**Kick-off: four-wheel-drive robot car chassis**

A rental firm hires out teaching robots to schools, colleges and events. It needs a bare skid-steer rolling chassis that each customer fits with their own controller, battery and sensors. Students drive into walls, wedge wheels and set the car down hard. We plan 2,000 a year. It is a mid-priced product: cost matters, but repairs cost the firm more.

**Use**
- Carries 2 kg, and turns on the spot with it for much of an hour's session.
- At least 1.2 m/s on a hard floor with that load.
- Indoor floors and dry ground outdoors, with dust and grit. No rain.
- At least 45 mm clear underneath.
- A wheel held still at full voltage must not burn out its motor.
- One wheel may land with three times the loaded weight.

**Size**
- Within 340 x 400 x 150 mm, wheels included, and at most 2.7 kg unloaded.
- A flat mounting area of at least 250 x 110 mm with nothing standing on it. Customers use M3 screws.

**Interfaces**
- The firm's control packs give 12 V on two motor channels, up to 13 A each for short peaks, and 5 V for sensors.
- Wheel travel is reported in steps of 0.5 mm or finer.
- The hubs take 1/10 model-car wheels with the 12 mm hexagon drive, which the firm stocks.

**Service**
- A wheel or a complete drive is changed with hand tools, without disturbing the customer's electronics.
- The firm buys many tyres. It wants each car to compare two treads under the same running.

Materials, processes and suppliers are open.

The designer's answer:

**What the car must withstand**

At the brief's limits the car weighs 2.7 + 2 = 4.7 kg, or 46 N: 11.5 N a wheel. Three cases size it.
- Turning on the spot: the tyres scrub sideways, so this sets the lasting torque.
- A hard landing: 3 x 46 = 138 N on one wheel.
- A wedged wheel: the motor's full stall torque passes through every gear.

**Decisions**

1. **One motor at each wheel.** One motor a side with a belt saves two motors, but doubles the torque on each and puts belts in the grit. With the wheels 170 mm apart lengthwise and 294 mm across, the drive force in a spin is 85/√(85² + 147²) = 0.5 of the grip. At a friction of 1 and a 65 mm radius, a wheel needs 0.5 x 11.5 x 0.065 = 0.37 N m. A belt drive would ask 0.75 N m of one motor, above the 0.49 N m that this size sustains through its gears.

2. **130 mm tyres, with the shaft low in the gearbox.** The output shaft lies 7 mm off the gearbox centre. With the shaft at the bottom, the gearbox rides at 72 mm and the lowest point, the bracket's 20 mm radius, clears the floor by 52 mm. Turned over, it would leave 38 mm. A coaxial gearbox would leave 45 mm, with no margin.

3. **A flat deck between the wheels.** A folded tray is stiffer, but its walls obstruct cables and tools. The deck is 5052 aluminium, 300 x 200 x 2.28 mm. With all the load on its centre line, each side's wheels bend it by 23 N x 147 mm. Across the holes 250 mm of metal remains, so the stress is 3,380/(250 x 2.28²/6) = 16 MPa. The tyres clear its edges by 17 mm.

4. **Steel L-brackets that stay on the deck.** Each is 40 mm wide and 1.9 mm thick, in S355. In the hard landing the foot's bend sees 138 x 49/(40 x 1.9²/6) = 281 MPa, below the 355 MPa yield. Four M3 screws enter tapped collars, so no nuts are needed. Two 3.7 mm pips, 30 mm apart, sit in 4 mm deck holes and hold the toe within about 0.6°.

5. **A 49.6:1 spur train in a 37 mm case.** The motor runs at 10,000 rpm. A speed of 1.2 m/s allows at most 57:1, and the spin needs at least 38:1. Two meshes would need 7:1 each: an 84-tooth wheel of module 0.6 is 50 mm across and doesn't fit. Four meshes do: 10/28, 12/30, 12/30 and 12/34. Face widths grow from 2 to 6.2 mm with the torque. Case-hardened pinions run on two fixed 3 mm pins, and their wheels are of tough, unhardened steel.

6. **An output shaft held on both sides of its gear.** The wheel's centre stands 40 mm outside the bush, so one short bush would be loaded on its edges. A 6 x 9 x 10 mm bronze bush sits in front, and a 3.5 mm tail journal runs in a greased zinc post behind. In a spin the tail carries about 80 N: 80/(3.5 x 5.1) = 4.5 MPa, before tooth force. The hardened shaft is weakest at its 5 mm clip groove. A landing gives 138 x 39.8/12.3 = 450 MPa there.

7. **Zinc plates and a steel sleeve.** Die casting forms each plate in one piece with its posts or boss and its thrust rings. The sleeve presses on both plates, centres them, and keeps grease in and grit out.

8. **A hexagon coupler and a one-screw wheel.** A 12 mm brass hexagon joins the shaft to any stocked wheel. Our ABS rim slides on and is held by one M4 screw.

9. **One tread on each side.** Studded chevrons run on the right and blocks on the left, so both treads do the same turns on each car. Foam inserts support both, so there is no air to lose. The chevron's rolling radius is 0.2 mm smaller and its grip differs, so the car may pull to one side. The customer's controller can correct the radius from the encoders, but not slip.

10. **Sensing and jam protection on the motor.** A 14-pole magnet gives 28 counts a motor turn: 28 x 49.6 = 1,390 a wheel turn, or 0.29 mm of travel. The same board carries a resettable fuse that holds 2 A at 20 °C, and an estimated 1.5 A beside a hot motor. That is too close to the lasting 1.4 A, so its hot rating must be confirmed. The fuse and sensors aren't drawn yet. Two screws take the plug's force, so the soldered motor tabs carry current only.

11. **Leads under the deck.** Each motor has one six-wire lead with keyed, latching plugs. It loops inward, away from the tyres, and its free end parks in a clip under the deck. The sides are mirrored, so software reverses one.

**Torque at one wheel**

| | N m |
|---|---|
| Needed to spin on the spot | 0.37 |
| Lasting motor torque | 0.49 |
| Tyre slips (11.5 N x 0.065 m) | 0.75 |
| Motor stalled | 2.06 |

On open floor the tyre slips before the motor stalls. Only a wedged wheel loads the gears fully: 2.06/0.0102 = 202 N on the last mesh. The teeth there bend at about 202/(6.2 x 0.6 x 0.3) = 181 MPa, under half the steels' yield.

**Making, at 2,000 cars a year**
- Deck: laser cut, deburred, anodised. It needs no tool of its own.
- Brackets, 8,000: progressive die, then powder coated with the threads plugged.
- Gearbox plates: die-cast zinc with draft. Bores and spigots are cut in one set-up.
- Gears: turned and hobbed; the steel pinions are case-hardened and honed.
- Output shafts: turned, milled, hardened and ground on both journals.
- Sleeves: bored and parted from drawn tube.
- Couplers: cut from hexagon bar.
- Rims: injection moulded, with slides round the bead seats, then metallised and lacquered blue.
- Tyres: pressed and cured round a core. Inserts: moulded foam.
- Bought: motors, magnets, pins, bushes, plugs, clips and fasteners. The boards are etched and populated.

**Assembly**
1. Press the pins into the base plate and the pinion on the motor; screw the two together.
2. Press the bush into the front plate and the gear on its shaft. Pass the shaft through and fit the clip.
3. Press each steel pinion into its wheel. Stack and grease these three clusters, press on the sleeve and front plate, and fit the case screws.
4. Screw on the encoder board, then solder the tabs. Add the magnet and lead.
5. Set the brackets' pips into the deck and drive the screws from above.
6. Put the foam into each tyre, stretch the tyre over its rim and glue both beads.
7. Fit each gearmotor with six face screws, then its coupler, lead clip and wheel.

To change a drive, take off the wheel and coupler, unplug the lead, remove the six face screws and slide the gearmotor inward. The bracket and everything above the deck stay put.

**Check against the brief**
- Payload 2 kg and turning on the spot: torque met with the load centred, 0.49 against 0.37 N m. A wheel bearing over 15 N needs more, so how far the load may shift must be worked out. Motor heat over an hour is to be tested.
- Speed: met. 200 rpm gives 1.36 m/s unloaded; at 1.2 m/s, 2.06 x (1 - 1.2/1.36) = 0.24 N m a wheel is left, far above rolling drag.
- Ground clearance: met, 52 against 45 mm.
- Size: met, 300 x 353 x 130 mm in 340 x 400 x 150.
- Mass: estimated at 2.3 of 2.7 kg; to be weighed.
- Mounting area: met, 300 x 127 mm clear between the washers, for 250 x 110. Accessory holes are 3.5 mm.
- Supply: met when stalled, 11 of 13 A a side; the sensors use 5 V. Reversing at full speed would draw nearly double, so controllers must slow the motors first.
- Travel steps: met, 0.29 against 0.5 mm. Backlash, estimated at 1.2°, adds about 1.4 mm on reversing.
- Jammed wheel: to be tested. The fuse should trip within 9 s.
- Hard landing: the bracket holds, 281 against 355 MPa. The notch at the shaft's clip groove and the deck beside a bracket are to be worked out; the other pieces in the load path are to be tested.
- Walls: not shown. The deck ends level with the tyres, so it may take the full 0.5 x 4.7 x 1.36² = 4.3 J; work that out or add a bumper.
- Dust and grit: to be tested. The gears are enclosed, but the encoder board is open and needs a cover or coating.
- Wheel interface: met, 12 mm hexagon.
- Service: met by the order above.
- Two treads: both run on each car, but curves take the outer one further. Swap sides halfway to even that out.
- Cost: not costed. Price repairs too: a worn tyre, being glued, takes its rim with it.

Two weak spots stay open. The tail journal wears directly in zinc, so its life needs a running test, and a bush if it falls short. On hard floors the chevron tyre stands on its inner studs, which will wear first; raise the bars almost level with them, which keeps the rolling radius, unless the firm agrees to that.

design.py (build123d, millimetres) builds the pieces and their assembly, and ends with product, the parts list, where each made piece names the folder of its shop programs. Its other words: bodies: what moves as one, the first standing still; joins: how the copies of a body hold; joints: a tree, each at 0 in the pose drawn; flexible: thin and springy; couples: gears, screws, belts and cables; rolls: how it runs on the floor; cables: drawn only; order: each copy with the way it comes from, and how far; show: about six seconds of the product at work; along: threaded on before the wire is fixed; carries: the load of its use; yearly: how many are made in a year; spec: the ratings, loads, sizes and flows of such a product; drives: what moves each axis; tools: tool points with their payload. Part 1 of 2:

FILE: design.py
"""Four-wheel skid-steer robot chassis: a flat deck, four 37 mm gearmotors on brackets, four 130 mm wheels."""
from functools import cache
from math import acos, atan2, cos, degrees, pi, radians, sin, tan

from build123d import *


# Layout: +x is the front, the end with the slotted mounts
WHEELBASE, TRACK, TYRE_D = 170, 294, 130
AXLE_Z = TYRE_D / 2
DECK_Z = 99
FLOOR = (Align.CENTER, Align.CENTER, Align.MIN)
CEILING = (Align.CENTER, Align.CENTER, Align.MAX)
DRILL_POINT = 0.3  # height of a 118 degree point, in diameters
LEAD_IN, ROOT_R = 0.3, 0.3
M2, M2_PITCH, M3, M3_PITCH, M4, M4_PITCH = 2, 0.4, 3, 0.5, 4, 0.7

# Deck
DECK_L, DECK_W, DECK_CORNER, DECK_CORNER_R = 300, 200, 8, 3
DECK_T = 2.28  # 0.090 inch sheet
DECK_HOLE_D, ACCESSORY_HOLE_D, CABLE_HOLE_D, CABLE_HOLE_PITCH = 4, 3.5, 14, 88
MOUNT_DX, MOUNT_DY, MOUNT_Y = 30, 23.4, 92
MOUNT_SLOT_Y = 36
END_X, END_SLOT_L = 140, 112
CORNER_SLOT = ((139, 71), (120, 88))
ACCESSORY_HOLES = [(-127.5, 36), (-105, 13.5), (-70, 13.5), (-70, 36), (0, 16), (0, 56), (70, 17), (108, 17)]

# Gearbox, 37 mm standard face. Its z runs along the shaft from the mounting face, its y points up.
GEARBOX_D, GEARBOX_L = 37, 24
FACE_PCD, FACE_SCREWS = 31, 6
OUTPUT_OFFSET, BOSS_D, BOSS_H, BOSS_DRAFT = 7, 12, 6, 1.5
OUTPUT_AT = (0, -OUTPUT_OFFSET)
FRONT_T, BASE_T, SPIGOT_H = 4, 3, 1.3
SLEEVE_WALL, SLEEVE_PRESS, SLEEVE_END_PLAY = 0.5, 0.05, 0.1  # pressed on both spigots, it centres the plates and shuts the gearbox
SLEEVE_BORE_D = GEARBOX_D - 2 * SLEEVE_WALL
SPIGOT_D = SLEEVE_BORE_D + SLEEVE_PRESS
SLEEVE_L = GEARBOX_L - FRONT_T - BASE_T + 2 * SPIGOT_H - SLEEVE_END_PLAY
FRONT_Z, BASE_Z = -FRONT_T, BASE_T - GEARBOX_L
POST_R, POST_ANGLES, POST_D, POST_DRAFT = 15, (-25, 145, 203), 5.6, 1
POST_THREAD, POST_DRILLED = 7.5, 9.5
POST_CORE = [(0, -GEARBOX_L), (1.4, -GEARBOX_L), (1.1, 8 - GEARBOX_L), (0, 8 - GEARBOX_L)]  # keeps the root of a post free of pores
CASE_SCREW, CASE_PITCH, CASE_CLEAR_D, CASE_HEAD_D = 2.5, 0.45, 2.9, 5.6  # ISO 10642 M2.5
PIN_D, PIN_PRESS_D, PIN_SLIP_D, PIN_L, PIN_B_ANGLE = 3, 2.98, 3.03, 22, 155
THRUST_D, THRUST_PLAY = 5.5, 0.15

# Gear train, 49.6:1: (pinion, wheel) teeth, module, shift and face width of each mesh, from the motor on
MESHES = [(10, 28), (12, 30), (12, 30), (12, 34)]
MODULES, SHIFTS = [0.5, 0.5, 0.5, 0.6], [0.3, 0.4, 0.4, 0.3]
FACES, GEAR_GAP, PLATE_GAP = [2, 2.2, 4, 6.2], 0.6, 0.4  # the faces grow with the torque: no flank bears over 1100 MPa at a stall
PRESSURE_ANGLE, THINNING = 20, 0.02
GEAR_BORE_D, WHEEL_BORE_D = 3.04, 5  # the running bore is honed; its wheel, pressed on, closes it by 0.01
KNURL_PRESS = 0.04  # a knurl is drawn as a plain seat, so much larger than its hole
MOTOR_PINION_L, MOTOR_PINION_PRESS = 3, 0.02  # on the knurled end of the motor's shaft
PINION_L = [MOTOR_PINION_L, *[FACES[k] + 2 * GEAR_GAP - THRUST_PLAY for k in (1, 2)], FACES[3] + GEAR_GAP]
WHEEL_Z = [BASE_Z + PLATE_GAP + k * GEAR_GAP + sum(FACES[:k]) for k in range(len(FACES))]
BASE_THRUST_Z = [WHEEL_Z[k] - THRUST_PLAY for k in (0, 1)]
FRONT_THRUST_Z = [WHEEL_Z[k] + FACES[k] + PINION_L[k + 1] + THRUST_PLAY for k in (2, 1)]
CENTRES = [module * sum(teeth) / 2 for module, teeth in zip(MODULES, MESHES)]

# Output shaft: it runs in the front plate's bush and, behind its gear, in a greased post of the base plate
SHAFT_D, SHAFT_PLAY, SHAFT_OUT, SHAFT_FLAT, SHAFT_FLAT_L = 6, 0.04, 16, 0.5, 14  # standard 6 mm D-shaft
GEAR_SEAT_D, END_PLAY = 5, 0.2
CLIP_GROOVE_D, CLIP_GROOVE_W, CLIP_D, CLIP_T = 5, 0.75, 11, 0.7  # DIN 6799
BUSH_D, BUSH_L, BUSH_PRESS = 9, 10, 0.03  # ISO 2795, drawn as fitted: pressed in on an m5 mandrel, its bore is 6 H7
TAIL_D, TAIL_L, TAIL_POST_D = 3.5, 5.5, 6.4
TAIL_POST_Z = WHEEL_Z[3] - PLATE_GAP
SHOULDER_Z, SHAFT_TIP = WHEEL_Z[3] + FACES[3], BOSS_H + SHAFT_OUT
OUTPUT_THRUST_Z, CLIP_Z = SHOULDER_Z + END_PLAY / 2, BOSS_H + END_PLAY / 2

# Motor, of the size sold for 37 mm gearboxes
MOTOR_D, MOTOR_L, CAN_WALL, END_CAP_T = 34.5, 31, 1, 4
MOTOR_SHAFT_D, MOTOR_PILOT_D, MOTOR_PILOT_H, MOTOR_SCREW_PITCH = 2, 7, 2, 17
REAR_BOSS_D, REAR_BOSS_H, TAB_PITCH, TAB_W, TAB_T, TAB_H = 8, 2.5, 24, 2.8, 0.5, 5.5
ARMATURE_D, ARMATURE_L, AIR_GAP, COMMUTATOR_D = 23, 15, 0.4, 6
ROTOR_ROOM, OVERHANG, WINDING_SLOT, MOTOR_PLAY = 25, 1.5, 2.5, 0.04

# Encoder and lead, with Micro-Fit 3.0 plugs of 2 x 3 ways
BOARD_D, BOARD_T, BOARD_BORE_D, TAB_SLOT = 36, 1.6, 3, (3.6, 1)
MAGNET_D, MAGNET_T, MAGNET_GAP, MAGNET_PRESS = 14, 3, 2.5, 0.04
BOARD_SCREWS = [(-9.8, -11), (9.8, -11)]  # M2 into the motor's end cap, on both sides of the socket, to take the plug's force
SPACER_D, SPACER_BORE_D, SPACER_NECK_D, SPACER_NECK_L, SPACER_HOLE_D = 4.35, 2.25, 2.8, 1.4, 3  # soldered to the back of the board
WAY_PITCH, WAY_HOLE_D, PEG_PITCH, PEG_OFFSET, SOCKET_Y = 3, 1.02, 12, 2.44, -11.5
SOCKET_W, SOCKET_D, SOCKET_H, SOCKET_FLOOR = 9.7, 6.9, 9.9, 2.9
PLUG_NOSE, PLUG_L, PLUG_PLAY, CATCH, LATCH_W = (8.5, 5.5), 14, 0.1, (1.4, 1.4, 2), 3.4
LATCH = [(0, 12), (0, 10), (2.1, 10), (2.1, 4.95), (0.7, 4.95), (2.1, 3), (3.1, 3), (3.1, PLUG_L), (2.1, PLUG_L), (2.1, 12)]
PARK_X, PARK_Y, PARK_PAD, PARK_PAD_T = 25, 62, 16, 1.5
JAW_L, JAW_T, JAW_SQUEEZE = 6, 1.2, 0.25
LEAD_LOOP_Y, LEAD_TURN_Y, BUNDLED, ROWS_PARTED = 7, 34, 0.7, 2
BOARD_Z = -GEARBOX_L - MOTOR_L - REAR_BOSS_H

# Bracket
BRACKET_T, BRACKET_BEND_R, BRACKET_W, BRACKET_FOOT, BRACKET_CORNER_R = 1.9, 3, 40, 43, 3
BRACKET_Y, BRACKET_HOLE_D, BRACKET_PILOT_D = 103, 3.4, 13
FACE_Y, GEARBOX_Z = BRACKET_Y - BRACKET_T, AXLE_Z + OUTPUT_OFFSET
BRACKET_TOP = DECK_Z - DECK_T - GEARBOX_Z
FOOT_COLLAR_H = 1.1  # drawn down from the foot and tapped M3
PIP_D, PIP_H = 3.7, 1  # two half-sheared pips stand in the deck's middle row of holes and square the axle
DECK_WASHER, DECK_SCREW_L = (3.2, 10, 1), 8
WHEEL_WASHER = (4.3, 9, 0.8)  # ISO 7089

# Coupler: 6 mm shaft to the 12 mm hexagon of 1/10 model car wheels
HEX_AF, COUPLER_L, COUPLER_END_D = 12, 30, 11.5
COUPLER_BORE_L, COUPLER_DRILL_D, COUPLER_DRILLED = 12.9, 5.8, 14.5  # the shaft seats at the end of the reamed bore
COUPLER_THREAD_L, SET_SCREW_Z, SET_SCREW_L = 10, (4, 10), 4

# Rim. The wheel's z runs outward from the middle of the tyre; sections are (radius, z).
RIM_R, RIM_HALF = 31.5, 25.5
FLANGE_T, SEAT_R, BEAD_W = 2, 29, 4
WELL_R, RIB_R, RIB_T, FLANK = 28.4, 30.5, 1.1, 0.1
LIP = [(RIM_R, 25), (31, RIM_HALF), (29.2, RIM_HALF), (28.8, 24.5), (27.6, 24.5), (27.2, 22.5), (26.4, 22.5), (26, 21.5)]
BARREL_DRAFT, RIB_DRAFT = 1, 0.5
SPOKES, STEM_W, BRANCH_W, FORK_R, BRANCH_ANGLE = 5, 4.2, 1.8, 16, 16
HUB_R, HUB_FRONT, HUB_RECESS_D = 8.6, 9.5, 12.4
WINDOW_R, HUB_BLEND_R, INSIDE_R = (8.8, 25.8), 2, 0.6
SPOKE_FRONT = [(7.5, 7.5), (15, 15.3), (26.6, 21.3)]
SPOKE_DEPTH, SPOKE_SKIN, STEM_POCKET_W = 9, 2.6, 1.6
HEX_FLOOR, HEX_DEPTH, HEX_PLAY, HUB_WEB, HUB_HOLE_D = -7, 6, 0.2, 3.5, 4.4

# Tyres. The crown is a ball; a lug's outline is (along the tread, z), about the radius through its outer end.
PITCHES = 18
TYRE_WALL, BEAD_STRETCH = 2.2, 0.3  # the beads are moulded small and grip their seats
BEAD_OUT, BEAD_IN = RIM_HALF - FLANGE_T, RIM_HALF - FLANGE_T - BEAD_W
BEAD_EDGE, BEAD_HEEL = (RIM_R + 0.1, 25.3), (33.6, 23.8)
BEAD = [BEAD_EDGE, (BEAD_EDGE[0], BEAD_OUT), (SEAT_R - BEAD_STRETCH, BEAD_OUT),
        (SEAT_R - BEAD_STRETCH, BEAD_IN), (RIM_R + 0.5, BEAD_IN), BEAD_HEEL]
CROWN_ANGLE, SIDEWALL = 20, (44, 29)
CHEVRON_CROWN_R, CHEVRON_TOP_R = 58, 61
SIDE_BAND_Z = 29.3  # the bars run out flush into a band round the sidewall
CHEVRON_SHOULDER = [(CHEVRON_TOP_R, 21.2), (47.5, SIDE_BAND_Z), (45, SIDE_BAND_Z)]
CHEVRON_BAR = [(-19.6, 0), (-8.4, 0), (4.2, 25), (2.6, 32), (-2.2, 32), (-4.2, 25)]
STUDS = [(10.4, 6.2), (2.7, 19.3)]  # degrees round the wheel and across it
STUD_D, STUD_TIP_D, STUD_H, STUD_CHAMFER, COLLAR_D, COLLAR_H = 4.6, 2.4, 4.1, 0.5, 6.4, 0.5
SIDE_RING = [(42.3, 28.3), (42.8, 29.7), (43.2, 29.7), (43.4, SIDE_BAND_Z), (46, SIDE_BAND_Z), (47.6, 27.2)]
SEAM_W, SEAM_H = 0.5, 0.2  # the fine seam round the middle of the tread
BLOCK_CROWN_R, BLOCK_TOP_R = 61.5, TYRE_D / 2
BLOCK_SHOULDER = [(BLOCK_TOP_R, 18), (57, 27), (51.5, 28.8), (49.5, 26.8)]
MIDDLE_BLOCK = [(-7.5, 3.5), (-4, 1.5), (-1.5, 7), (2, 6.5), (3.5, 0.8), (7.5, 1.2), (5.5, 10), (-3.5, 12.5)]
SHOULDER_BLOCK, SHOULDER_BLOCK_ANGLE = [(-4, 12.5), (0, 14.5), (-2.5, 19), (-1.5, 20.5), (7.5, 20.5), (5, 32), (-4, 32), (-7.5, 20)], 14.5
INSERT_SIDE, INSERT_GAP = [(47, 24), (37, 24), (WELL_R + 0.1, 15)], 0.1

# Corner: (side along x, side along y, angle of a spoke, angle of a lug)
CORNERS = {"front left": (1, 1, 0, 4), "front right": (1, -1, -2, 5), "rear right": (-1, -1, -13, 2), "rear left": (-1, 1, 0, 2)}


def polar(radius, angle, about=(0, 0)):
    return (about[0] + radius * cos(radians(angle)), about[1] + radius * sin(radians(angle)))


def bearing_of(a, b):
    return degrees(atan2(b[1] - a[1], b[0] - a[0]))


def corner_angle(a, b, opposite):
    """The angle of a triangle between its sides a and b."""
    return degrees(acos((a * a + b * b - opposite * opposite) / (2 * a * b)))


PIN_A_ANGLE = corner_angle(OUTPUT_OFFSET, CENTRES[0], CENTRES[3]) - 90
PIN_A = polar(CENTRES[0], PIN_A_ANGLE)
PIN_B = polar(CENTRES[1], PIN_B_ANGLE, PIN_A)
POSTS = [polar(POST_R, angle) for angle in POST_ANGLES]
MOTOR_SCREWS = [polar(MOTOR_SCREW_PITCH / 2, POST_ANGLES[0] + turn) for turn in (0, 180)]
FACE_HOLES = [polar(FACE_PCD / 2, k * 360 / FACE_SCREWS) for k in range(FACE_SCREWS)]
FOOT_HOLES = [(side * MOUNT_DX / 2, MOUNT_Y - row * MOUNT_DY - FACE_Y) for row in (0, 1) for side in (-1, 1)]
PIPS = [(side * MOUNT_DX / 2, MOUNT_Y - MOUNT_DY / 2 - FACE_Y) for side in (-1, 1)]
WAYS = [(column * WAY_PITCH, row * WAY_PITCH) for row in (0.5, -0.5) for column in (-1, 0, 1)]
PEGS = [(side * PEG_PITCH / 2, -PEG_OFFSET) for side in (-1, 1)]


# ---------------------------------------------------------------- deck and brackets
def make_deck():
    front_columns = [WHEELBASE / 2 + side * MOUNT_DX / 2 for side in (-1, 1)]
    rows = [MOUNT_Y - k * MOUNT_DY / 2 for k in range(4)]
    with BuildPart() as deck:
        with BuildSketch() as outline:
            Rectangle(DECK_L, DECK_W)
            chamfer(outline.vertices(), DECK_CORNER)
            fillet(outline.vertices(), DECK_CORNER_R)
        extrude(amount=DECK_T)
        with BuildSketch():  # the left half's holes and slots, mirrored to the right
            with Locations([(-x, y) for x in front_columns for y in rows], [(x, y) for x in front_columns for y in rows[:2]]):
                Circle(DECK_HOLE_D / 2)
            with Locations((END_X, MOUNT_Y), (-END_X, MOUNT_Y)):
                Circle(DECK_HOLE_D / 2)
            with Locations(ACCESSORY_HOLES):
                Circle(ACCESSORY_HOLE_D / 2)
            with Locations([(x, (rows[2] + MOUNT_SLOT_Y) / 2) for x in front_columns]):
                SlotCenterToCenter(rows[2] - MOUNT_SLOT_Y, DECK_HOLE_D, rotation=90)
            for end in (-1, 1):
                a, b = (Vector(end * x, y) for x, y in CORNER_SLOT)
                SlotCenterPoint((a + b) / 2, a, DECK_HOLE_D)
            mirror(about=Plane.XZ)
            with GridLocations(2 * END_X, 0, 2, 1):
                SlotOverall(END_SLOT_L, DECK_HOLE_D, rotation=90)
            with GridLocations(CABLE_HOLE_PITCH, 0, 3, 1):
                Circle(CABLE_HOLE_D / 2)
        extrude(amount=DECK_T, mode=Mode.SUBTRACT)
    return deck.part


def make_bracket():
    """In the gearbox's frame: the upright stands on the mounting face, the foot lies under the deck."""
    foot_end, underside = BRACKET_T - BRACKET_FOOT, BRACKET_TOP - BRACKET_T
    with BuildPart() as bracket:
        with BuildSketch(Plane.YZ) as section:
            Polygon((0, 0), (underside, 0), (underside, foot_end), (BRACKET_TOP, foot_end), (BRACKET_TOP, BRACKET_T), (0, BRACKET_T), align=None)
            fillet(section.vertices().sort_by_distance((underside, 0))[0], BRACKET_BEND_R)
            fillet(section.vertices().sort_by_distance((BRACKET_TOP, BRACKET_T))[0], BRACKET_BEND_R + BRACKET_T)
        extrude(amount=BRACKET_W / 2, both=True)
        Cylinder(BRACKET_W / 2, BRACKET_T, align=FLOOR)
        fillet(bracket.edges().filter_by(Axis.Y).group_by(Axis.Z)[0], BRACKET_CORNER_R)
        with Locations(FACE_HOLES):
            Hole(BRACKET_HOLE_D / 2, BRACKET_T)
        with Locations(OUTPUT_AT):
            Hole(BRACKET_PILOT_D / 2, BRACKET_T)
        with Locations(Plane.XZ.offset(-underside)):
            with Locations(FOOT_HOLES):
                Cylinder((M3 + BRACKET_T) / 2, FOOT_COLLAR_H, align=FLOOR)
                Hole(M3 / 2, BRACKET_T)
            with Locations(PIPS):
                Cylinder(PIP_D / 2, BRACKET_T + PIP_H, align=CEILING)
                Hole(PIP_D / 2, PIP_H)
    return bracket.part


def turned(section, mode=Mode.ADD, at=(0, 0)):
    """Revolves a (radius, z) section about the upright through at, into the part being built."""
    with BuildSketch(Plane(origin=(*at, 0), x_dir=(1, 0, 0), z_dir=(0, -1, 0))) as sketch:
        Polygon(*section, align=None)
    return revolve(sketch.sketch, Axis((*at, 0), (0, 0, 1)), mode=mode)


def tapered(at, z0, z1, d, draft):
    """A drafted boss that is d across at its root z0."""
    turned([(0, z0), (d / 2, z0), (d / 2 - abs(z1 - z0) * tan(radians(draft)), z1), (0, z1)], at=at)


def bore(at, z0, z1, d, lead=LEAD_IN):
    """A through hole with a lead-in at its mouth z0."""
    way = 1 if z1 > z0 else -1
    turned([(0, z0), (d / 2 + lead, z0), (d / 2, z0 + way * lead), (d / 2, z1), (0, z1)], Mode.SUBTRACT, at)


@cache
def gear_outline(teeth, module, shift):
    """Involute teeth, the first on +x."""
    pitch_r, angle = module * teeth / 2, radians(PRESSURE_ANGLE)
    base_r, root_r, tip_r = pitch_r * cos(angle), pitch_r + module * (shift - 1.25), pitch_r + module * (shift + 1)
    thickness = module * (pi / 2 + 2 * shift * tan(angle)) - THINNING

    def half_tooth(r):
        roll = acos(min(base_r / r, 1))
        return degrees(thickness / (2 * pitch_r) + tan(angle) - angle - tan(roll) + roll)

    flank = [(r, half_tooth(r)) for r in (root_r + (tip_r - root_r) * k / 5 for k in range(6))]
    with BuildSketch() as outline:
        with BuildLine():
            for k in range(teeth):
                middle, following = k * 360 / teeth, (k + 1) * 360 / teeth
                rising = Spline([polar(r, middle - a) for r, a in flank])
                falling = Spline([polar(r, middle + a) for r, a in flank[::-1]])
                RadiusArc(rising @ 1, falling @ 0, -tip_r)
                RadiusArc(falling @ 1, polar(root_r, following - flank[0][1]), -root_r)
        make_face()
    return outline.sketch


def pinion_outline(stage):
    return gear_outline(MESHES[stage][0], MODULES[stage], SHIFTS[stage])


def wheel_outline(stage):
    return gear_outline(MESHES[stage][1], MODULES[stage], -SHIFTS[stage])


def make_motor_pinion():
    with BuildPart() as pinion:
        extrude(pinion_outline(0), amount=MOTOR_PINION_L)
        bore((0, 0), 0, MOTOR_PINION_L, MOTOR_SHAFT_D)
    return pinion.part


def knurled_pinion(stage):
    """Runs on a pin; its knurled neck, below z = 0, is pressed into the wheel of the mesh before."""
    neck_r, neck_l = (WHEEL_BORE_D + KNURL_PRESS) / 2, FACES[stage - 1]
    with BuildPart() as pinion:
        extrude(pinion_outline(stage), amount=PINION_L[stage])
        turned([(0, 0), (neck_r, 0), (neck_r, LEAD_IN - neck_l), (neck_r - LEAD_IN, -neck_l), (0, -neck_l)])
        Hole(GEAR_BORE_D / 2)
    return pinion.part


def make_cluster_pinion():
    return knurled_pinion(1)


def make_third_pinion():
    return knurled_pinion(2)


def make_final_pinion():
    return knurled_pinion(3)


def gear_wheel(stage, bore_d):
    with BuildPart() as wheel:
        extrude(wheel_outline(stage), amount=FACES[stage])
        bore((0, 0), FACES[stage], 0, bore_d)
    return wheel.part


def make_first_wheel():
    return gear_wheel(0, WHEEL_BORE_D)


def make_cluster_wheel():
    return gear_wheel(1, WHEEL_BORE_D)


def make_third_wheel():
    return gear_wheel(2, WHEEL_BORE_D)


def make_output_gear():
    return gear_wheel(3, GEAR_SEAT_D)


def make_output_shaft():
    """The gear's seat is knurled, with the tail journal behind it; the wheel's end has the flat, toward +y."""
    with BuildPart() as shaft:
        with Locations((0, 0, SHOULDER_Z)):
            Cylinder((SHAFT_D - SHAFT_PLAY) / 2, SHAFT_TIP - SHOULDER_Z, align=FLOOR)
            Cylinder((GEAR_SEAT_D + KNURL_PRESS) / 2, FACES[3], align=CEILING)
        chamfer(shaft.edges().group_by(Axis.Z)[0], LEAD_IN)
        with Locations((0, 0, WHEEL_Z[3])):
            Cylinder((TAIL_D - SHAFT_PLAY) / 2, TAIL_L, align=CEILING)
        ends = shaft.edges().group_by(Axis.Z)
        chamfer(ends[0] + ends[-1], LEAD_IN)
        with BuildSketch(Plane.XY.offset(CLIP_Z)):
            Circle(SHAFT_D)
            Circle(CLIP_GROOVE_D / 2, mode=Mode.SUBTRACT)
        extrude(amount=CLIP_GROOVE_W, mode=Mode.SUBTRACT)
        with Locations((0, SHAFT_D / 2 - SHAFT_FLAT, SHAFT_TIP)):
            Box(SHAFT_D, SHAFT_D, SHAFT_FLAT_L, align=(Align.CENTER, Align.MIN, Align.MAX), mode=Mode.SUBTRACT)
    return shaft.part


def front_plate_casting(spigot_stock=0):
    with BuildPart() as plate:
        Cylinder(GEARBOX_D / 2, FRONT_T - SPIGOT_H, align=CEILING)
        Cylinder(SPIGOT_D / 2 + spigot_stock, FRONT_T, align=CEILING)
        chamfer(plate.edges().group_by(Axis.Z)[0], LEAD_IN + spigot_stock)
        tapered(OUTPUT_AT, 0, BOSS_H, BOSS_D, BOSS_DRAFT)
        fillet(plate.edges().filter_by(GeomType.CIRCLE).filter_by(lambda edge: abs(edge.radius - BOSS_D / 2) < 0.01), ROOT_R)
        tapered(OUTPUT_AT, FRONT_Z, OUTPUT_THRUST_Z, BOSS_D, BOSS_DRAFT)
        for pin, thrust_z in zip((PIN_A, PIN_B), FRONT_THRUST_Z):
            tapered(pin, FRONT_Z, thrust_z, THRUST_D, BOSS_DRAFT)
        with Locations(POSTS):
            CounterSinkHole(CASE_CLEAR_D / 2, CASE_HEAD_D / 2, counter_sink_angle=90)
    return plate.part


def make_front_plate():
    with BuildPart() as plate:
        add(front_plate_casting())
        bore(OUTPUT_AT, OUTPUT_THRUST_Z, BOSS_H, BUSH_D)
        for pin, thrust_z in zip((PIN_A, PIN_B), FRONT_THRUST_Z):
            bore(pin, thrust_z, 0, PIN_SLIP_D)
        with Locations(FACE_HOLES):
            Hole(M3 / 2)
    return plate.part


def base_plate_casting(spigot_stock=0):
    with BuildPart() as plate:
        with Locations((0, 0, -GEARBOX_L)):
            Cylinder(GEARBOX_D / 2, BASE_T - SPIGOT_H, align=FLOOR)
            Cylinder(SPIGOT_D / 2 + spigot_stock, BASE_T, align=FLOOR)
        chamfer(plate.edges().group_by(Axis.Z)[-1], LEAD_IN + spigot_stock)
        tapered(OUTPUT_AT, BASE_Z, TAIL_POST_Z, TAIL_POST_D, POST_DRAFT)
        for post in POSTS:
            tapered(post, BASE_Z - LEAD_IN, FRONT_Z, POST_D, POST_DRAFT)
            turned(POST_CORE, Mode.SUBTRACT, post)
        for pin, thrust_z in zip((PIN_A, PIN_B), BASE_THRUST_Z):
            tapered(pin, BASE_Z, thrust_z, THRUST_D, BOSS_DRAFT)
        with Locations([(*at, BASE_Z) for at in MOTOR_SCREWS]):
            CounterSinkHole(CASE_CLEAR_D / 2, CASE_HEAD_D / 2, BASE_T, counter_sink_angle=90)
    return plate.part


def make_base_plate():
    core_r = (CASE_SCREW - CASE_PITCH) / 2
    with BuildPart() as plate:
        add(base_plate_casting())
        bore((0, 0), -GEARBOX_L, BASE_Z, MOTOR_PILOT_D)
        bore(OUTPUT_AT, TAIL_POST_Z, -GEARBOX_L, TAIL_D)
        for pin, thrust_z in zip((PIN_A, PIN_B), BASE_THRUST_Z):
            bore(pin, thrust_z, -GEARBOX_L, PIN_PRESS_D)
        for post in POSTS:
            depths = [(0, 0), (CASE_SCREW / 2, 0), (CASE_SCREW / 2, POST_THREAD), (core_r, POST_THREAD),
                      (core_r, POST_DRILLED), (0, POST_DRILLED + 2 * core_r * DRILL_POINT)]
            turned([(r, FRONT_Z - depth) for r, depth in depths], Mode.SUBTRACT, post)
    return plate.part


def make_sleeve():
    with BuildPart() as sleeve:
        Cylinder(GEARBOX_D / 2, SLEEVE_L, align=FLOOR)
        Hole(SLEEVE_BORE_D / 2)
    return sleeve.part


# ---------------------------------------------------------------- motor, encoder and lead
def make_motor():
    """The can with its magnets, bushes and end cap; the front face is z = 0."""
    room_r, back = MOTOR_D / 2 - CAN_WALL, -MOTOR_L
    with BuildPart() as motor:
        Cylinder(MOTOR_D / 2, MOTOR_L, align=CEILING)
        fillet(motor.edges().group_by(Axis.Z)[-1], CAN_WALL)
        Cylinder((MOTOR_PILOT_D - MOTOR_PLAY) / 2, MOTOR_PILOT_H, align=FLOOR)
        chamfer(motor.edges().group_by(Axis.Z)[-1], LEAD_IN)
        with Locations((0, 0, back)):
            Cylinder(REAR_BOSS_D / 2, REAR_BOSS_H, align=CEILING)
            with GridLocations(TAB_PITCH, 0, 2, 1):
                Box(TAB_T, TAB_W, TAB_H, align=CEILING)
        with Locations((0, 0, -END_CAP_T)):
            Cylinder(room_r, ROTOR_ROOM, align=CEILING, mode=Mode.SUBTRACT)
        with BuildSketch(Plane.XY.offset(-END_CAP_T)):  # two ferrite arcs
            Circle(room_r)
            Circle(ARMATURE_D / 2 + AIR_GAP, mode=Mode.SUBTRACT)
            Rectangle(MOTOR_D, ARMATURE_D / 2, mode=Mode.SUBTRACT)
        extrude(amount=-ARMATURE_L - 2 * OVERHANG)
        Hole((MOTOR_SHAFT_D + MOTOR_PLAY) / 2)
        with Locations(MOTOR_SCREWS):
            Hole(CASE_SCREW / 2, END_CAP_T)
        with Locations([(*at, back) for at in BOARD_SCREWS]):
            Hole(M2 / 2, END_CAP_T)
    return motor.part


def make_motor_rotor():
    front, back = WHEEL_Z[0] + FACES[0] + GEARBOX_L, -MOTOR_L - REAR_BOSS_H - BOARD_T - MAGNET_GAP - MAGNET_T
    with BuildPart() as rotor:
        r, seat_r, seat_z = MOTOR_SHAFT_D / 2, (MOTOR_SHAFT_D + MOTOR_PINION_PRESS) / 2, front - MOTOR_PINION_L
        turned([(0, back), (r - LEAD_IN, back), (r, back + LEAD_IN), (r, seat_z),
                (seat_r, seat_z), (seat_r, front - LEAD_IN), (r - LEAD_IN, front), (0, front)])
        with BuildSketch(Plane.XY.offset(-END_CAP_T - OVERHANG)):  # three wound poles
            Circle(ARMATURE_D / 2)
            with PolarLocations(ARMATURE_D / 2, 3):
                SlotOverall(ARMATURE_D / 2, WINDING_SLOT, mode=Mode.SUBTRACT)
        extrude(amount=-ARMATURE_L)
        with Locations((0, 0, -END_CAP_T - END_PLAY / 2)):  # spacer and commutator
            Cylinder(COMMUTATOR_D / 2, ROTOR_ROOM - END_PLAY, align=CEILING)
    return rotor.part


def make_encoder_board():
    with BuildPart() as board:
        with BuildSketch():
            Circle(BOARD_D / 2)
            Circle(BOARD_BORE_D / 2, mode=Mode.SUBTRACT)
            with GridLocations(TAB_PITCH, 0, 2, 1):
                SlotOverall(*TAB_SLOT, rotation=90, mode=Mode.SUBTRACT)
            with Locations((0, SOCKET_Y)), Locations(WAYS, PEGS):
                Circle(WAY_HOLE_D / 2, mode=Mode.SUBTRACT)
            with Locations(BOARD_SCREWS):
                Circle(SPACER_HOLE_D / 2, mode=Mode.SUBTRACT)
        extrude(amount=BOARD_T)
    return board.part


def make_board_spacer():
    """The back of the board lies at z = 0."""
    with BuildPart() as spacer:
        Cylinder(SPACER_D / 2, REAR_BOSS_H, align=CEILING)
        Cylinder(SPACER_NECK_D / 2, SPACER_NECK_L, align=FLOOR)
        Hole(SPACER_BORE_D / 2)
    return spacer.part


def make_encoder_magnet():
    with BuildPart() as magnet:
        Cylinder(MAGNET_D / 2, MAGNET_T, align=FLOOR)
        bore((0, 0), 0, MAGNET_T, MOTOR_SHAFT_D - MAGNET_PRESS)
    return magnet.part


def keyed_nose(play):
    """The plug's nose, which enters one way only."""
    with BuildSketch() as nose:
        Rectangle(PLUG_NOSE[0] + play, PLUG_NOSE[1] + play)
        chamfer(nose.vertices().group_by(Axis.Y)[-1], 1)
    return nose.sketch


def make_socket():
    with BuildPart() as socket:
        Box(SOCKET_W, SOCKET_D, SOCKET_H, align=FLOOR)
        Box(PEG_PITCH + 1.2, SOCKET_D, SOCKET_FLOOR, align=FLOOR)
        extrude(Plane.XY.offset(SOCKET_FLOOR) * keyed_nose(PLUG_PLAY), amount=SOCKET_H, mode=Mode.SUBTRACT)
        with Locations((0, -SOCKET_D / 2, SOCKET_H)):
            Box(*CATCH, align=(Align.CENTER, Align.MAX, Align.MAX))
        with Locations(WAYS, PEGS):
            Cylinder(0.45, 2 * BOARD_T, align=CEILING)
    return socket.part


def make_plug():
    """The tip of the nose is z = 0, the wires leave at z = PLUG_L."""
    nose_l = SOCKET_H - SOCKET_FLOOR
    with BuildPart() as plug:
        extrude(keyed_nose(0), amount=nose_l)
        with Locations((0, 0, nose_l)):
            Box(SOCKET_W, SOCKET_D, PLUG_L - nose_l, align=FLOOR)
        with BuildSketch(Plane.YZ):
            Polygon(*[(-SOCKET_D / 2 - out, z) for out, z in LATCH], align=None)
        extrude(amount=LATCH_W / 2, both=True)
    return plug.part


def make_plug_clip():
    """Stuck on by its face z = 0; two jaws hold the plug's body."""
    top = PARK_PAD_T + SOCKET_D
    jaw = [(0, PARK_PAD_T), (JAW_T, PARK_PAD_T), (JAW_T - JAW_SQUEEZE, top + 1.4), (0.2, top + 1.4), (-0.6, top + 0.3), (-0.6, top), (-JAW_SQUEEZE, top)]
    with BuildPart() as clip:
        with BuildSketch():
            RectangleRounded(PARK_PAD, PARK_PAD, 2)
        extrude(amount=PARK_PAD_T)
        with BuildSketch(Plane.XZ):
            Polygon(*[(SOCKET_W / 2 + x, z) for x, z in jaw], align=None)
            mirror(about=Plane.YZ)
        extrude(amount=JAW_L / 2, both=True)
    return clip.part


# ---------------------------------------------------------------- wheels
def make_coupler():
    """Hexagon from end to end, so that a spanner holds it and the set screws have a diameter of thread."""
    end_r, drill_r, core_r = COUPLER_END_D / 2, COUPLER_DRILL_D / 2, (M4 - M4_PITCH) / 2
    with BuildPart() as coupler:
        with BuildSketch():
            RegularPolygon(HEX_AF / 2, 6, major_radius=False)
        extrude(amount=COUPLER_L)
        turned([(0, 0), (end_r, 0), (end_r + COUPLER_L / 2, COUPLER_L / 2), (end_r, COUPLER_L), (0, COUPLER_L)], Mode.INTERSECT)  # chamfers the corners
        bore((0, 0), 0, COUPLER_BORE_L, SHAFT_D)
        turned([(0, 0), (drill_r, 0), (drill_r, COUPLER_DRILLED), (0, COUPLER_DRILLED + DRILL_POINT * COUPLER_DRILL_D)], Mode.SUBTRACT)
        with Locations((0, 0, COUPLER_L)):
            CounterBoreHole(core_r, M4 / 2, COUPLER_THREAD_L)
        with Locations(Plane.XZ), Locations([(0, z) for z in SET_SCREW_Z]):
            Cylinder(M3 / 2, HEX_AF, align=CEILING, mode=Mode.SUBTRACT)
    return coupler.part


def spoke_outline():
    """One forked spoke along +x."""
    tip = Vector(polar(WINDOW_R[1] + 2, BRANCH_ANGLE))
    fork = Vector(FORK_R, (STEM_W - BRANCH_W) / 2)
    along = (tip - fork).normalized()
    across = Vector(-along.Y, along.X) * BRANCH_W / 2
    outer, inner = fork + across, fork - across
    half = [Vector(HUB_R / 2, STEM_W / 2), outer + along * (STEM_W / 2 - outer.Y) / along.Y, tip + across + along, tip - across + along]
    crotch = inner - along * inner.Y / along.Y
    with BuildSketch() as spoke:
        Polygon(*[(p.X, -p.Y) for p in half], (crotch.X, 0), *[(p.X, p.Y) for p in half[::-1]], align=None)
    return spoke.sketch


def dish(front, back):
    """A layer of the dished web, between two depths behind the spokes' faces."""
    with BuildPart() as layer:
        with BuildSketch(Plane.XZ):
            with BuildLine():
                arcs = [ThreePointArc([(r, z - depth) for r, z in SPOKE_FRONT]) for depth in (front, back)]
                for end in (0, 1):
                    Line(arcs[0] @ end, arcs[1] @ end)
            make_face()
        revolve(axis=Axis.Z)
    return layer.part


def make_rim():
    barrel_r, barrel_z = LIP[-1]
    back_r = barrel_r + (barrel_z + RIM_HALF) * tan(radians(BARREL_DRAFT))
    bead_seat = [(WELL_R, BEAD_IN - RIB_T - FLANK), (RIB_R, BEAD_IN - RIB_T), (RIB_R, BEAD_IN - FLANK),
                 (SEAT_R, BEAD_IN), (SEAT_R, BEAD_OUT), (RIM_R, BEAD_OUT + FLANK)]
    mouth, recess_z, recess_r = HEX_FLOOR - HEX_DEPTH, HEX_FLOOR + HUB_WEB, HUB_RECESS_D / 2
    behind_web, lean = Plane.XY.offset(SPOKE_FRONT[0][1] - SPOKE_DEPTH), (HUB_FRONT - mouth) * tan(radians(RIB_DRAFT))
    with BuildPart() as pocket:  # cores a stem from behind
        with BuildSketch(behind_web), Locations(((WINDOW_R[0] + FORK_R) / 2, 0)):
            SlotOverall(FORK_R - WINDOW_R[0], STEM_POCKET_W)
        extrude(amount=RIM_HALF, taper=RIB_DRAFT)
        add(dish(SPOKE_SKIN, SPOKE_DEPTH + 1), mode=Mode.INTERSECT)
    with BuildPart() as windows:
        with BuildSketch(behind_web) as outline:
            Circle(WINDOW_R[1])
            Circle(WINDOW_R[0], mode=Mode.SUBTRACT)
            with PolarLocations(0, SPOKES):
                add(spoke_outline(), mode=Mode.SUBTRACT)
            fillet(outline.vertices().filter_by(lambda corner: Vector(corner).length < WINDOW_R[0] + 0.1), HUB_BLEND_R)
            fillet(outline.vertices().filter_by(lambda corner: Vector(corner).length > FORK_R - 2), INSIDE_R)
        extrude(amount=RIM_HALF)
    with BuildPart() as web:
        add(dish(0, SPOKE_DEPTH))
        for window in windows.solids():
            with BuildPart(mode=Mode.SUBTRACT) as steel:
                add(window)
                draft(steel.faces().filter_by(Plane.XY, reverse=True), behind_web, RIB_DRAFT)
        with PolarLocations(0, SPOKES):
            add(pocket.part, mode=Mode.SUBTRACT)
    with BuildPart() as rim:
        turned([*bead_seat, *LIP, (back_r, -RIM_HALF), (RIM_R, -RIM_HALF), *[(r, -z) for r, z in bead_seat[::-1]]])
        turned([(HUB_HOLE_D / 2, HEX_FLOOR), (HUB_HOLE_D / 2, recess_z), (recess_r - lean, recess_z), (recess_r, HUB_FRONT),
                (HUB_R, HUB_FRONT), (HUB_R - lean, mouth), (0, mouth), (0, HEX_FLOOR)])
        inside_corners = (WELL_R, LIP[3][0], LIP[5][0], recess_r - lean)
        fillet(rim.edges().filter_by(GeomType.CIRCLE).filter_by(lambda edge: any(abs(edge.radius - r) < 0.01 for r in inside_corners)), INSIDE_R)
        add(web.part)
        with BuildSketch(Plane.XY.offset(HEX_FLOOR)):  # 12 mm hexagon drive
            RegularPolygon((HEX_AF + HEX_PLAY) / 2, 6, major_radius=False)
        extrude(amount=-HEX_DEPTH, taper=-RIB_DRAFT, mode=Mode.SUBTRACT)
    return rim.part


def crown(radius):
    """The arc across the crown, in the line being built."""
    return ThreePointArc(polar(radius, -CROWN_ANGLE), (radius, 0), polar(radius, CROWN_ANGLE))


def casing(crown_r):
    """The bare tyre, from bead to bead."""
    with BuildPart() as tyre:
        with BuildSketch(Plane.XZ):
            with BuildLine():
                for inset, end in ((0, BEAD_EDGE), (TYRE_WALL, BEAD_HEEL)):
                    across = crown(crown_r - inset)
                    with BuildLine():
                        shoulder = TangentArc(across @ 1, (SIDEWALL[0], SIDEWALL[1] - inset), tangent=across % 1)
                        TangentArc(shoulder @ 1, end, tangent=shoulder % 1)
                        mirror(about=Plane.XZ)
                for side in (1, -1):
                    Polyline([(r, side * z) for r, z in BEAD])
            make_face()
        revolve(axis=Axis.Z)
    return tyre.part


def lug(outline, top_r, shoulder, crown_r):
    """A tread block on +x: its outline, from the top of the tread down into the casing's wall, bevelled at the shoulder."""
    with BuildPart() as block:
        with BuildSketch(Plane.XZ):
            with BuildLine():
                top = CenterArc((0, 0), top_r, -2, 2 * CROWN_ANGLE)
                root = CenterArc((0, 0), crown_r - TYRE_WALL / 2, -2, CROWN_ANGLE + 2)
                side = TangentArc(root @ 1, (SIDEWALL[0], SIDEWALL[1] - TYRE_WALL / 2), tangent=root % 1)
                Line(side @ 1, top @ 1)
                Line(root @ 0, top @ 0)
            make_face()
        revolve(axis=Axis.Z)
        with BuildSketch(Plane.YZ):
            Polygon(*outline, align=None)
        extrude(amount=TYRE_D, dir=(1, 0, 0), mode=Mode.INTERSECT)
        with BuildSketch(Plane.XZ):
            Polygon((TYRE_D, -1), *shoulder, (shoulder[-1][0], -1), align=None)
        extrude(amount=TYRE_D, both=True, mode=Mode.INTERSECT)
    return block.part


def make_chevron_tyre():
    with BuildPart() as stud:
        turned([(0, -1), (COLLAR_D / 2, -1), (COLLAR_D / 2, COLLAR_H), (STUD_D / 2, COLLAR_H), (STUD_TIP_D / 2, STUD_H), (0, STUD_H)])
        chamfer(stud.edges().group_by(Axis.Z)[-1], STUD_CHAMFER)
    with BuildPart() as bar:
        add(lug(CHEVRON_BAR, CHEVRON_TOP_R, CHEVRON_SHOULDER, CHEVRON_CROWN_R))
        with Locations([Rot(0, 0, -angle) * Rot(0, 90 - across, 0) * Pos(0, 0, CHEVRON_TOP_R) for angle, across in STUDS]):
            add(stud.part)
    outer_bar = mirror(bar.part, Plane.XZ)
    inner_bar = Rot(0, 0, 180 / PITCHES) * mirror(outer_bar, Plane.XY)
    with BuildPart() as tyre:
        add(casing(CHEVRON_CROWN_R))
        for side in (-1, 1):
            turned([(r, side * z) for r, z in SIDE_RING])
        with PolarLocations(0, PITCHES):
            add([outer_bar, inner_bar])
        with BuildSketch():
            Circle(CHEVRON_TOP_R + SEAM_H)
            Circle(CHEVRON_CROWN_R - TYRE_WALL / 4, mode=Mode.SUBTRACT)
        extrude(amount=SEAM_W / 2, both=True)
    return tyre.part


def make_block_tyre():
    middle, shoulder = (lug(outline, BLOCK_TOP_R, BLOCK_SHOULDER, BLOCK_CROWN_R) for outline in (MIDDLE_BLOCK, SHOULDER_BLOCK))
    outer_row = [middle, Rot(0, 0, SHOULDER_BLOCK_ANGLE) * shoulder]
    inner_row = [Rot(180, 0, 180 / PITCHES) * block for block in outer_row]
    with BuildPart() as tyre:
        add(casing(BLOCK_CROWN_R))
        with PolarLocations(0, PITCHES):
            add(outer_row + inner_row)
    return tyre.part


def foam_ring(crown_r):
    """Fills the tyre between the rim's ribs."""
    with BuildPart() as insert:
        with BuildSketch(Plane.XZ):
            with BuildLine():
                across = crown(crown_r - TYRE_WALL - INSERT_GAP)
                Polyline(across @ 1, *INSERT_SIDE, *[(r, -z) for r, z in INSERT_SIDE[::-1]], across @ 0)
            make_face()
        revolve(axis=Axis.Z)
    return insert.part


def make_chevron_insert():
    return foam_ring(CHEVRON_CROWN_R)


def make_block_insert():
    return foam_ring(BLOCK_CROWN_R)


# ---------------------------------------------------------------- standard parts
def cross_recess(z, span):
    with Locations((0, 0, z)), PolarLocations(0, 2, angular_range=180):
        Box(span, span / 5, span / 2, align=CEILING, mode=Mode.SUBTRACT)


def key_socket(across_flats, depth):
    with BuildSketch() as hexagon:
        RegularPolygon(across_flats / 2, 6, major_radius=False)
    extrude(hexagon.sketch, amount=-depth, mode=Mode.SUBTRACT)


def shank(d, length):
    return [(0, -length), (0.38 * d, -length), (d / 2, 0.12 * d - length)]


def make_pan_screw(d, length):
    head_d, head_h = {M2: (4, 1.6), M3: (5.6, 2.4), M4: (8, 3.1)}[d]
    with BuildPart() as screw:
        turned([*shank(d, length), (d / 2, 0), (head_d / 2, 0), (head_d / 2, head_h), (0, head_h)])
        fillet(screw.edges().group_by(Axis.Z)[-1], head_h / 2)
        cross_recess(head_h, d)
    return screw.part


def make_countersunk_screw(length):
    with BuildPart() as screw:
        turned([*shank(CASE_SCREW, length), (CASE_SCREW / 2, (CASE_SCREW - CASE_HEAD_D) / 2), (CASE_HEAD_D / 2, 0), (0, 0)])
        key_socket(1.5, 1.1)
    return screw.part


def make_set_screw():
    with BuildPart() as screw:
        turned([*shank(M3, SET_SCREW_L), (M3 / 2, 0), (0, 0)])
        key_socket(1.5, 1.5)
    return screw.part


def make_washer(bore_d, outer_d, thickness):
    with BuildPart() as washer:
        Cylinder(outer_d / 2, thickness, align=FLOOR)
        Hole(bore_d / 2)
    return washer.part


def make_gear_pin():
    with BuildPart() as pin:
        Cylinder(PIN_D / 2, PIN_L, align=FLOOR)
        chamfer(pin.edges().filter_by(GeomType.CIRCLE), LEAD_IN)
    return pin.part


def make_output_bush():
    with BuildPart() as bush:
        Cylinder((BUSH_D + BUSH_PRESS) / 2, BUSH_L, align=FLOOR)
        Hole(SHAFT_D / 2)
        chamfer(bush.edges().filter_by(GeomType.CIRCLE), LEAD_IN)
    return bush.part


def make_e_clip():
    """Open toward +x."""
    with BuildPart() as clip:
        with BuildSketch():
            Circle(CLIP_D / 2)
            Circle(CLIP_GROOVE_D / 2, mode=Mode.SUBTRACT)
            Rectangle(CLIP_D, 4.1, align=(Align.MIN, Align.CENTER), mode=Mode.SUBTRACT)
        extrude(amount=CLIP_T)
    return clip.part

# ---------------------------------------------------------------- places
class Drive:
    """The places of one corner's pieces."""

    def __init__(self, name, number):
        self.name, self.number = name, number
        self.end, self.side, spoke_angle, lug_angle = CORNERS[name]
        self.out = Vector(0, self.side, 0)
        self.face = Plane((self.end * WHEELBASE / 2, self.side * FACE_Y, GEARBOX_Z), x_dir=(-self.side, 0, 0), z_dir=self.out).location
        self.shaft = self.at(OUTPUT_AT, 0, spoke_angle)
        self.wheel = self.shaft * Pos(0, 0, TRACK / 2 - FACE_Y)
        self.tyre = self.wheel * Rot(0, 0, lug_angle - spoke_angle)
        self.coupler = self.wheel * Pos(0, 0, HEX_FLOOR - COUPLER_L)
        self.board = self.at((0, 0), BOARD_Z) * Rot(0, 180, 0)
        self.socket = self.board * Pos(0, SOCKET_Y, BOARD_T)
        self.plug = self.socket * Pos(0, 0, SOCKET_FLOOR)
        self.clip = Pos(self.end * PARK_X, self.side * PARK_Y, DECK_Z - DECK_T) * Rot(180, 0, 0)
        plug_tip = (self.end * PARK_X, self.side * (PARK_Y + (PLUG_L + SOCKET_H - SOCKET_FLOOR) / 2), DECK_Z - DECK_T - PARK_PAD_T - SOCKET_D / 2)
        self.free_plug = Plane(plug_tip, x_dir=(self.side, 0, 0), z_dir=-self.out).location
        # From the output gear back to the motor, each gear turns a tooth into a gap of its mate.
        self.axes, self.angles = [(0, 0), PIN_A, PIN_B, PIN_A, OUTPUT_AT], [spoke_angle]
        for stage in (3, 2, 1, 0):
            pinion, wheel = MESHES[stage]
            line = bearing_of(self.axes[stage + 1], self.axes[stage])
            self.angles.insert(0, line + 180 + 180 / pinion - (self.angles[0] - line) * wheel / pinion)

    def at(self, xy, z, angle=0):
        return self.face * Pos(*xy, z) * Rot(0, 0, angle)

    def gear(self, k, z):
        return self.at(self.axes[k], z, self.angles[k])

    def bolts(self, z):
        return [Pos(self.end * WHEELBASE / 2 + x, self.side * (FACE_Y + y), z) for x, y in FOOT_HOLES]

    def one(self, *pieces):
        return [f"{piece}-{self.number}" for piece in pieces]

    def all(self, piece, count):
        return [f"{piece}-{(self.number - 1) * count + k + 1}" for k in range(count)]


DRIVES = [Drive(name, k + 1) for k, name in enumerate(CORNERS)]

if __name__ == "__main__":
    deck, bracket, coupler, rim = make_deck(), make_bracket(), make_coupler(), make_rim()
    chevron_tyre, block_tyre, chevron_insert, block_insert = make_chevron_tyre(), make_block_tyre(), make_chevron_insert(), make_block_insert()
    front_plate, base_plate, sleeve, bush = make_front_plate(), make_base_plate(), make_sleeve(), make_output_bush()
    motor_pinion, cluster_pinion, third_pinion, final_pinion = make_motor_pinion(), make_cluster_pinion(), make_third_pinion(), make_final_pinion()
    first_wheel, cluster_wheel, third_wheel, output_gear = make_first_wheel(), make_cluster_wheel(), make_third_wheel(), make_output_gear()
    shaft, motor, rotor = make_output_shaft(), make_motor(), make_motor_rotor()
    board, spacer, magnet = make_encoder_board(), make_board_spacer(), make_encoder_magnet()
    socket, plug, plug_clip, pin, e_clip = make_socket(), make_plug(), make_plug_clip(), make_gear_pin(), make_e_clip()
    deck_screw, face_screw = make_pan_screw(M3, DECK_SCREW_L), make_pan_screw(M3, 5)
    board_screw, wheel_screw = make_pan_screw(M2, 6), make_pan_screw(M4, 12)
    case_screw, motor_screw, set_screw = make_countersunk_screw(10), make_countersunk_screw(6), make_set_screw()
    deck_washer, wheel_washer = make_washer(*DECK_WASHER), make_washer(*WHEEL_WASHER)
    recess_z, socket_r = HEX_FLOOR + HUB_WEB, SHAFT_D / 2 - SHAFT_FLAT + SET_SCREW_L
    assembly = Compound(children=[
        Location((0, 0, DECK_Z - DECK_T)) * deck,  # Deck-1
        *[d.face * bracket for d in DRIVES],  # Bracket
        *[at * deck_washer for d in DRIVES for at in d.bolts(DECK_Z)],  # Deck washer
        *[at * deck_screw for d in DRIVES for at in d.bolts(DECK_Z + DECK_WASHER[2])],  # Deck screw
        *[d.at(xy, BRACKET_T) * face_screw for d in DRIVES for xy in FACE_HOLES],  # Face screw, thread lock
        *[d.face * front_plate for d in DRIVES],  # Front plate
        *[d.face * base_plate for d in DRIVES],  # Base plate
        *[d.at((0, 0), BASE_Z - SPIGOT_H) * sleeve for d in DRIVES],  # Sleeve
        *[d.at(xy, 0) * case_screw for d in DRIVES for xy in POSTS],  # Case screw, thread lock
        *[d.at(xy, -GEARBOX_L) * pin for d in DRIVES for xy in (PIN_A, PIN_B)],  # Gear pin
        *[d.at(OUTPUT_AT, BOSS_H - BUSH_L) * bush for d in DRIVES],  # Output bush
        *[d.at((0, 0), -GEARBOX_L) * motor for d in DRIVES],  # Motor
        *[d.at(xy, BASE_Z) * motor_screw for d in DRIVES for xy in MOTOR_SCREWS],  # Motor screw, thread lock
        *[d.gear(0, -GEARBOX_L) * rotor for d in DRIVES],  # Motor rotor
        *[d.gear(0, WHEEL_Z[0] + FACES[0] - MOTOR_PINION_L) * motor_pinion for d in DRIVES],  # Motor pinion
        *[d.gear(1, WHEEL_Z[0]) * first_wheel for d in DRIVES],  # First wheel
        *[d.gear(1, WHEEL_Z[0] + FACES[0]) * cluster_pinion for d in DRIVES],  # Cluster pinion
        *[d.gear(2, WHEEL_Z[1]) * cluster_wheel for d in DRIVES],  # Cluster wheel
        *[d.gear(2, WHEEL_Z[1] + FACES[1]) * third_pinion for d in DRIVES],  # Third pinion
        *[d.gear(3, WHEEL_Z[2]) * third_wheel for d in DRIVES],  # Third wheel
        *[d.gear(3, WHEEL_Z[2] + FACES[2]) * final_pinion for d in DRIVES],  # Final pinion
        *[d.gear(4, WHEEL_Z[3]) * output_gear for d in DRIVES],  # Output gear
        *[d.shaft * shaft for d in DRIVES],  # Output shaft
        *[d.shaft * Pos(0, 0, CLIP_Z) * e_clip for d in DRIVES],  # E-clip
        *[d.board * board for d in DRIVES],  # Encoder board
        *[d.board * Pos(*xy) * spacer for d in DRIVES for xy in BOARD_SCREWS],  # Board spacer
        *[d.board * Pos(*xy, BOARD_T) * board_screw for d in DRIVES for xy in BOARD_SCREWS],  # Board screw, thread lock
        *[d.board * Pos(0, 0, BOARD_T + MAGNET_GAP) * magnet for d in DRIVES],  # Encoder magnet
        *[d.socket * socket for d in DRIVES],  # Encoder socket
        *[d.plug * plug for d in DRIVES],  # Motor plug
        *[d.free_plug * plug for d in DRIVES],  # Controller plug
        *[d.clip * plug_clip for d in DRIVES],  # Plug clip
        *[d.coupler * coupler for d in DRIVES],  # Coupler
        *[d.coupler * Pos(0, socket_r, z) * Rot(-90, 0, 0) * set_screw for d in DRIVES for z in SET_SCREW_Z],  # Set screw, thread lock
        *[d.wheel * rim for d in DRIVES],  # Rim
        *[d.wheel * chevron_insert for d in DRIVES if d.side < 0],  # Chevron insert
        *[d.wheel * block_insert for d in DRIVES if d.side > 0],  # Block insert
        *[d.tyre * chevron_tyre for d in DRIVES if d.side < 0],  # Chevron tyre
        *[d.tyre * block_tyre for d in DRIVES if d.side > 0],  # Block tyre
        *[d.wheel * Pos(0, 0, recess_z) * wheel_washer for d in DRIVES],  # Wheel washer
        *[d.wheel * Pos(0, 0, recess_z + WHEEL_WASHER[2]) * wheel_screw for d in DRIVES],  # Wheel screw, nylon patch
    ])


# ---------------------------------------------------------------- product
def tyre_of(d, piece="tyre"):
    same_side = [other for other in DRIVES if other.side == d.side]
    return f"{'Chevron' if d.side < 0 else 'Block'} {piece}-{same_side.index(d) + 1}"


SHAFTS = ["rotor", "first cluster", "second cluster", "third cluster", "wheel"]


def pinions_of(d):
    return d.one("Motor pinion", "Cluster pinion", "Third pinion", "Final pinion")


def wheels_of(d):
    return d.one("First wheel", "Cluster wheel", "Third wheel", "Output gear")


def clusters_of(d):
    return [list(pair) for pair in zip(pinions_of(d)[1:], wheels_of(d))]


def bodies_of(d):
    wheel = d.one("Output gear", "Output shaft", "E-clip", "Coupler", "Rim", "Wheel washer", "Wheel screw, nylon patch")
    wheel += d.all("Set screw, thread lock", 2) + [tyre_of(d), tyre_of(d, "insert")]
    copies = [d.one("Motor rotor", "Motor pinion", "Encoder magnet"), *clusters_of(d), wheel]
    return {f"{d.name} {body}": members for body, members in zip(SHAFTS, copies)}


def joints_of(d):
    heights = [-GEARBOX_L, *WHEEL_Z[:3], 0]
    return [{"name": f"{d.name} {body}", "type": "hinge", "on": "frame", "moves": f"{d.name} {body}",
             "at": list(d.gear(k, heights[k]).position), "axis": [0, 1, 0]}
            for k, body in reversed(list(enumerate(SHAFTS)))]


def couples_of(d):
    return [{"follows": f"{d.name} {SHAFTS[k]}", "drive": f"{d.name} {SHAFTS[k + 1]}", "ratio": -MESHES[k][1] / MESHES[k][0],
             "between": [pinions_of(d)[k], wheels_of(d)[k]]} for k in (3, 2, 1, 0)]


def joins_of(d):
    pairs = [("Motor pinion", "Motor rotor", "press"), ("Encoder magnet", "Motor rotor", "press"), ("Output gear", "Output shaft", "press"),
             ("Output bush", "Front plate", "press"), ("Sleeve", "Base plate", "press"), ("Sleeve", "Front plate", "press"),
             ("E-clip", "Output shaft", "snap"), ("Encoder board", "Motor", "solder"),
             ("Encoder socket", "Encoder board", "solder"), ("Motor plug", "Encoder socket", "snap"), ("Controller plug", "Plug clip", "clamp")]
    return [*[[*d.one(a, b), how] for a, b, how in pairs], *[[pin, *d.one("Base plate"), "press"] for pin in d.all("Gear pin", 2)],
            *[[spacer, *d.one("Encoder board"), "solder"] for spacer in d.all("Board spacer", 2)],
            *[[*pair, "press"] for pair in clusters_of(d)], [*d.one("Plug clip"), "Deck-1", "glue"], [tyre_of(d), *d.one("Rim"), "glue"]]


def put(copies, way, travel):
    return {"put": copies, "from": list(way), "travel": travel}


def turned_way(place, way):
    return (place * Pos(way)).position - place.position


def gearmotor_steps(d):
    out, name = d.out, d.name
    return [
        {"group": f"{name} spindle", "steps": [{"put": d.one("Output shaft")}, put(d.one("Output gear"), -out, 15)]},
        {"group": f"{name} front", "steps": [
            {"put": d.one("Front plate")}, put(d.one("Output bush"), -out, 20),  # it stops on the anvil, flush with the boss
            put([f"@{name} spindle"], -out, 40), put(d.one("E-clip"), turned_way(d.shaft, (-1, 0, 0)), 25)]},
        {"group": f"{name} base", "steps": [{"put": d.one("Base plate")}, put(d.all("Gear pin", 2), out, 30)]},
        *[{"group": f"{name} {SHAFTS[k]}", "steps": [{"put": [wheels_of(d)[k - 1]]}, put([pinions_of(d)[k]], out, 10)]} for k in (1, 2, 3)],
        {"group": f"{name} encoder", "steps": [
            {"put": d.one("Encoder board")}, put(d.all("Board spacer", 2), out, 10), put(d.one("Encoder socket"), -out, 10)]},
        {"group": f"{name} gearmotor", "steps": [
            {"put": d.one("Motor", "Motor rotor")}, put(d.one("Motor pinion"), out, 10), put([f"@{name} base"], out, 15),
            put(d.all("Motor screw, thread lock", 2), out, 30),
            *[put([f"@{name} {cluster}"], out, 25) for cluster in SHAFTS[1:4]],  # they go in with grease, which isn't drawn
            put(d.one("Sleeve"), out, 30), put([f"@{name} front"], out, 20), put(d.all("Case screw, thread lock", len(POSTS)), out, 35),
            put([f"@{name} encoder"], -out, 15), put(d.all("Board screw, thread lock", 2), -out, 20),  # the tabs are soldered once these are tight
            put(d.one("Encoder magnet"), -out, 15), put(d.one("Motor plug"), -out, 15)]},
        {"group": f"{name} wheel", "steps": [{"put": [tyre_of(d)]}, put([tyre_of(d, "insert")], out, 60), put(d.one("Rim"), out, 60)]},
    ]


def mounting_steps(d):
    """One hand sets the bracket's pips into the deck, the other drives the screws from above."""
    screws = zip(d.all("Deck screw", 4), d.all("Deck washer", 4))
    return [put(d.one("Bracket"), (0, 0, -1), 50), *[put(list(screw), (0, 0, 1), 20) for screw in screws]]


def drive_steps(d):
    out = d.out
    return [{"put": [f"@{d.name} gearmotor"], "path": [list(-out * (SHAFT_TIP + 2)), [0, 0, -60]]}, put(d.all("Face screw, thread lock", FACE_SCREWS), out, 30),
            put(d.one("Coupler"), out, 20), put(d.all("Set screw, thread lock", 2), turned_way(d.shaft, (0, 1, 0)), 45),
            put(d.one("Plug clip"), (0, 0, -1), 50), put(d.one("Controller plug"), (0, 0, -1), 50)]


def wheel_steps(d):
    return [put([f"@{d.name} wheel"], d.out, 40), put(d.one("Wheel washer"), d.out, 40), put(d.one("Wheel screw, nylon patch"), d.out, 50)]


# The six ways of a lead, (diameter, colour): channel A, sensor supply, channel B, motor +, sensor ground, motor -
WIRES = [(1.2, "yellow"), (1.2, "blue"), (1.2, "white"), (1.8, "red"), (1.2, "green"), (1.8, "black")]


def lead_of(d):
    """Six wires from the motor's plug, in toward the middle, up to the deck and out to the parked plug.
    Each row of three makes half a twist, so that a wire has the same way in both plugs."""
    start, finish = (plug * Pos(0, 0, PLUG_L) for plug in (d.plug, d.free_plug))
    middle = Plane((d.end * (WHEELBASE / 2 + PARK_X) / 2, d.side * LEAD_LOOP_Y, (start.position.Z + finish.position.Z) / 2),
                   x_dir=(0, -d.end, 0), z_dir=(-d.end, 0, 0.5)).location
    turned_out = Plane((d.end * PARK_X, d.side * LEAD_TURN_Y, finish.position.Z), x_dir=(-d.side, 0, 0), z_dir=d.out).location
    stations = [(start, 1, 1, 0), (middle, BUNDLED, ROWS_PARTED, d.end * d.side * 90), (turned_out, 1, 1, 180), (finish * Rot(0, 180, 0), 1, 1, 180)]
    return [{"d": size, "finish": f"{colour} plastic",
             "through": [["frame", list((at * Pos(*polar(x * spread, twist, (0, y * rows)))).position), list(turned_way(at, (0, 0, 1)))]
                         for at, spread, rows, twist in stations]}
            for (size, colour), (x, y) in zip(WIRES, WAYS)]


MOTOR = "brushed DC motor 34.5 x 31, 12 V 16 W, 10000 rpm, 5.5 A stall, 2 mm through shaft with knurled front end, end cap tapped for an encoder"
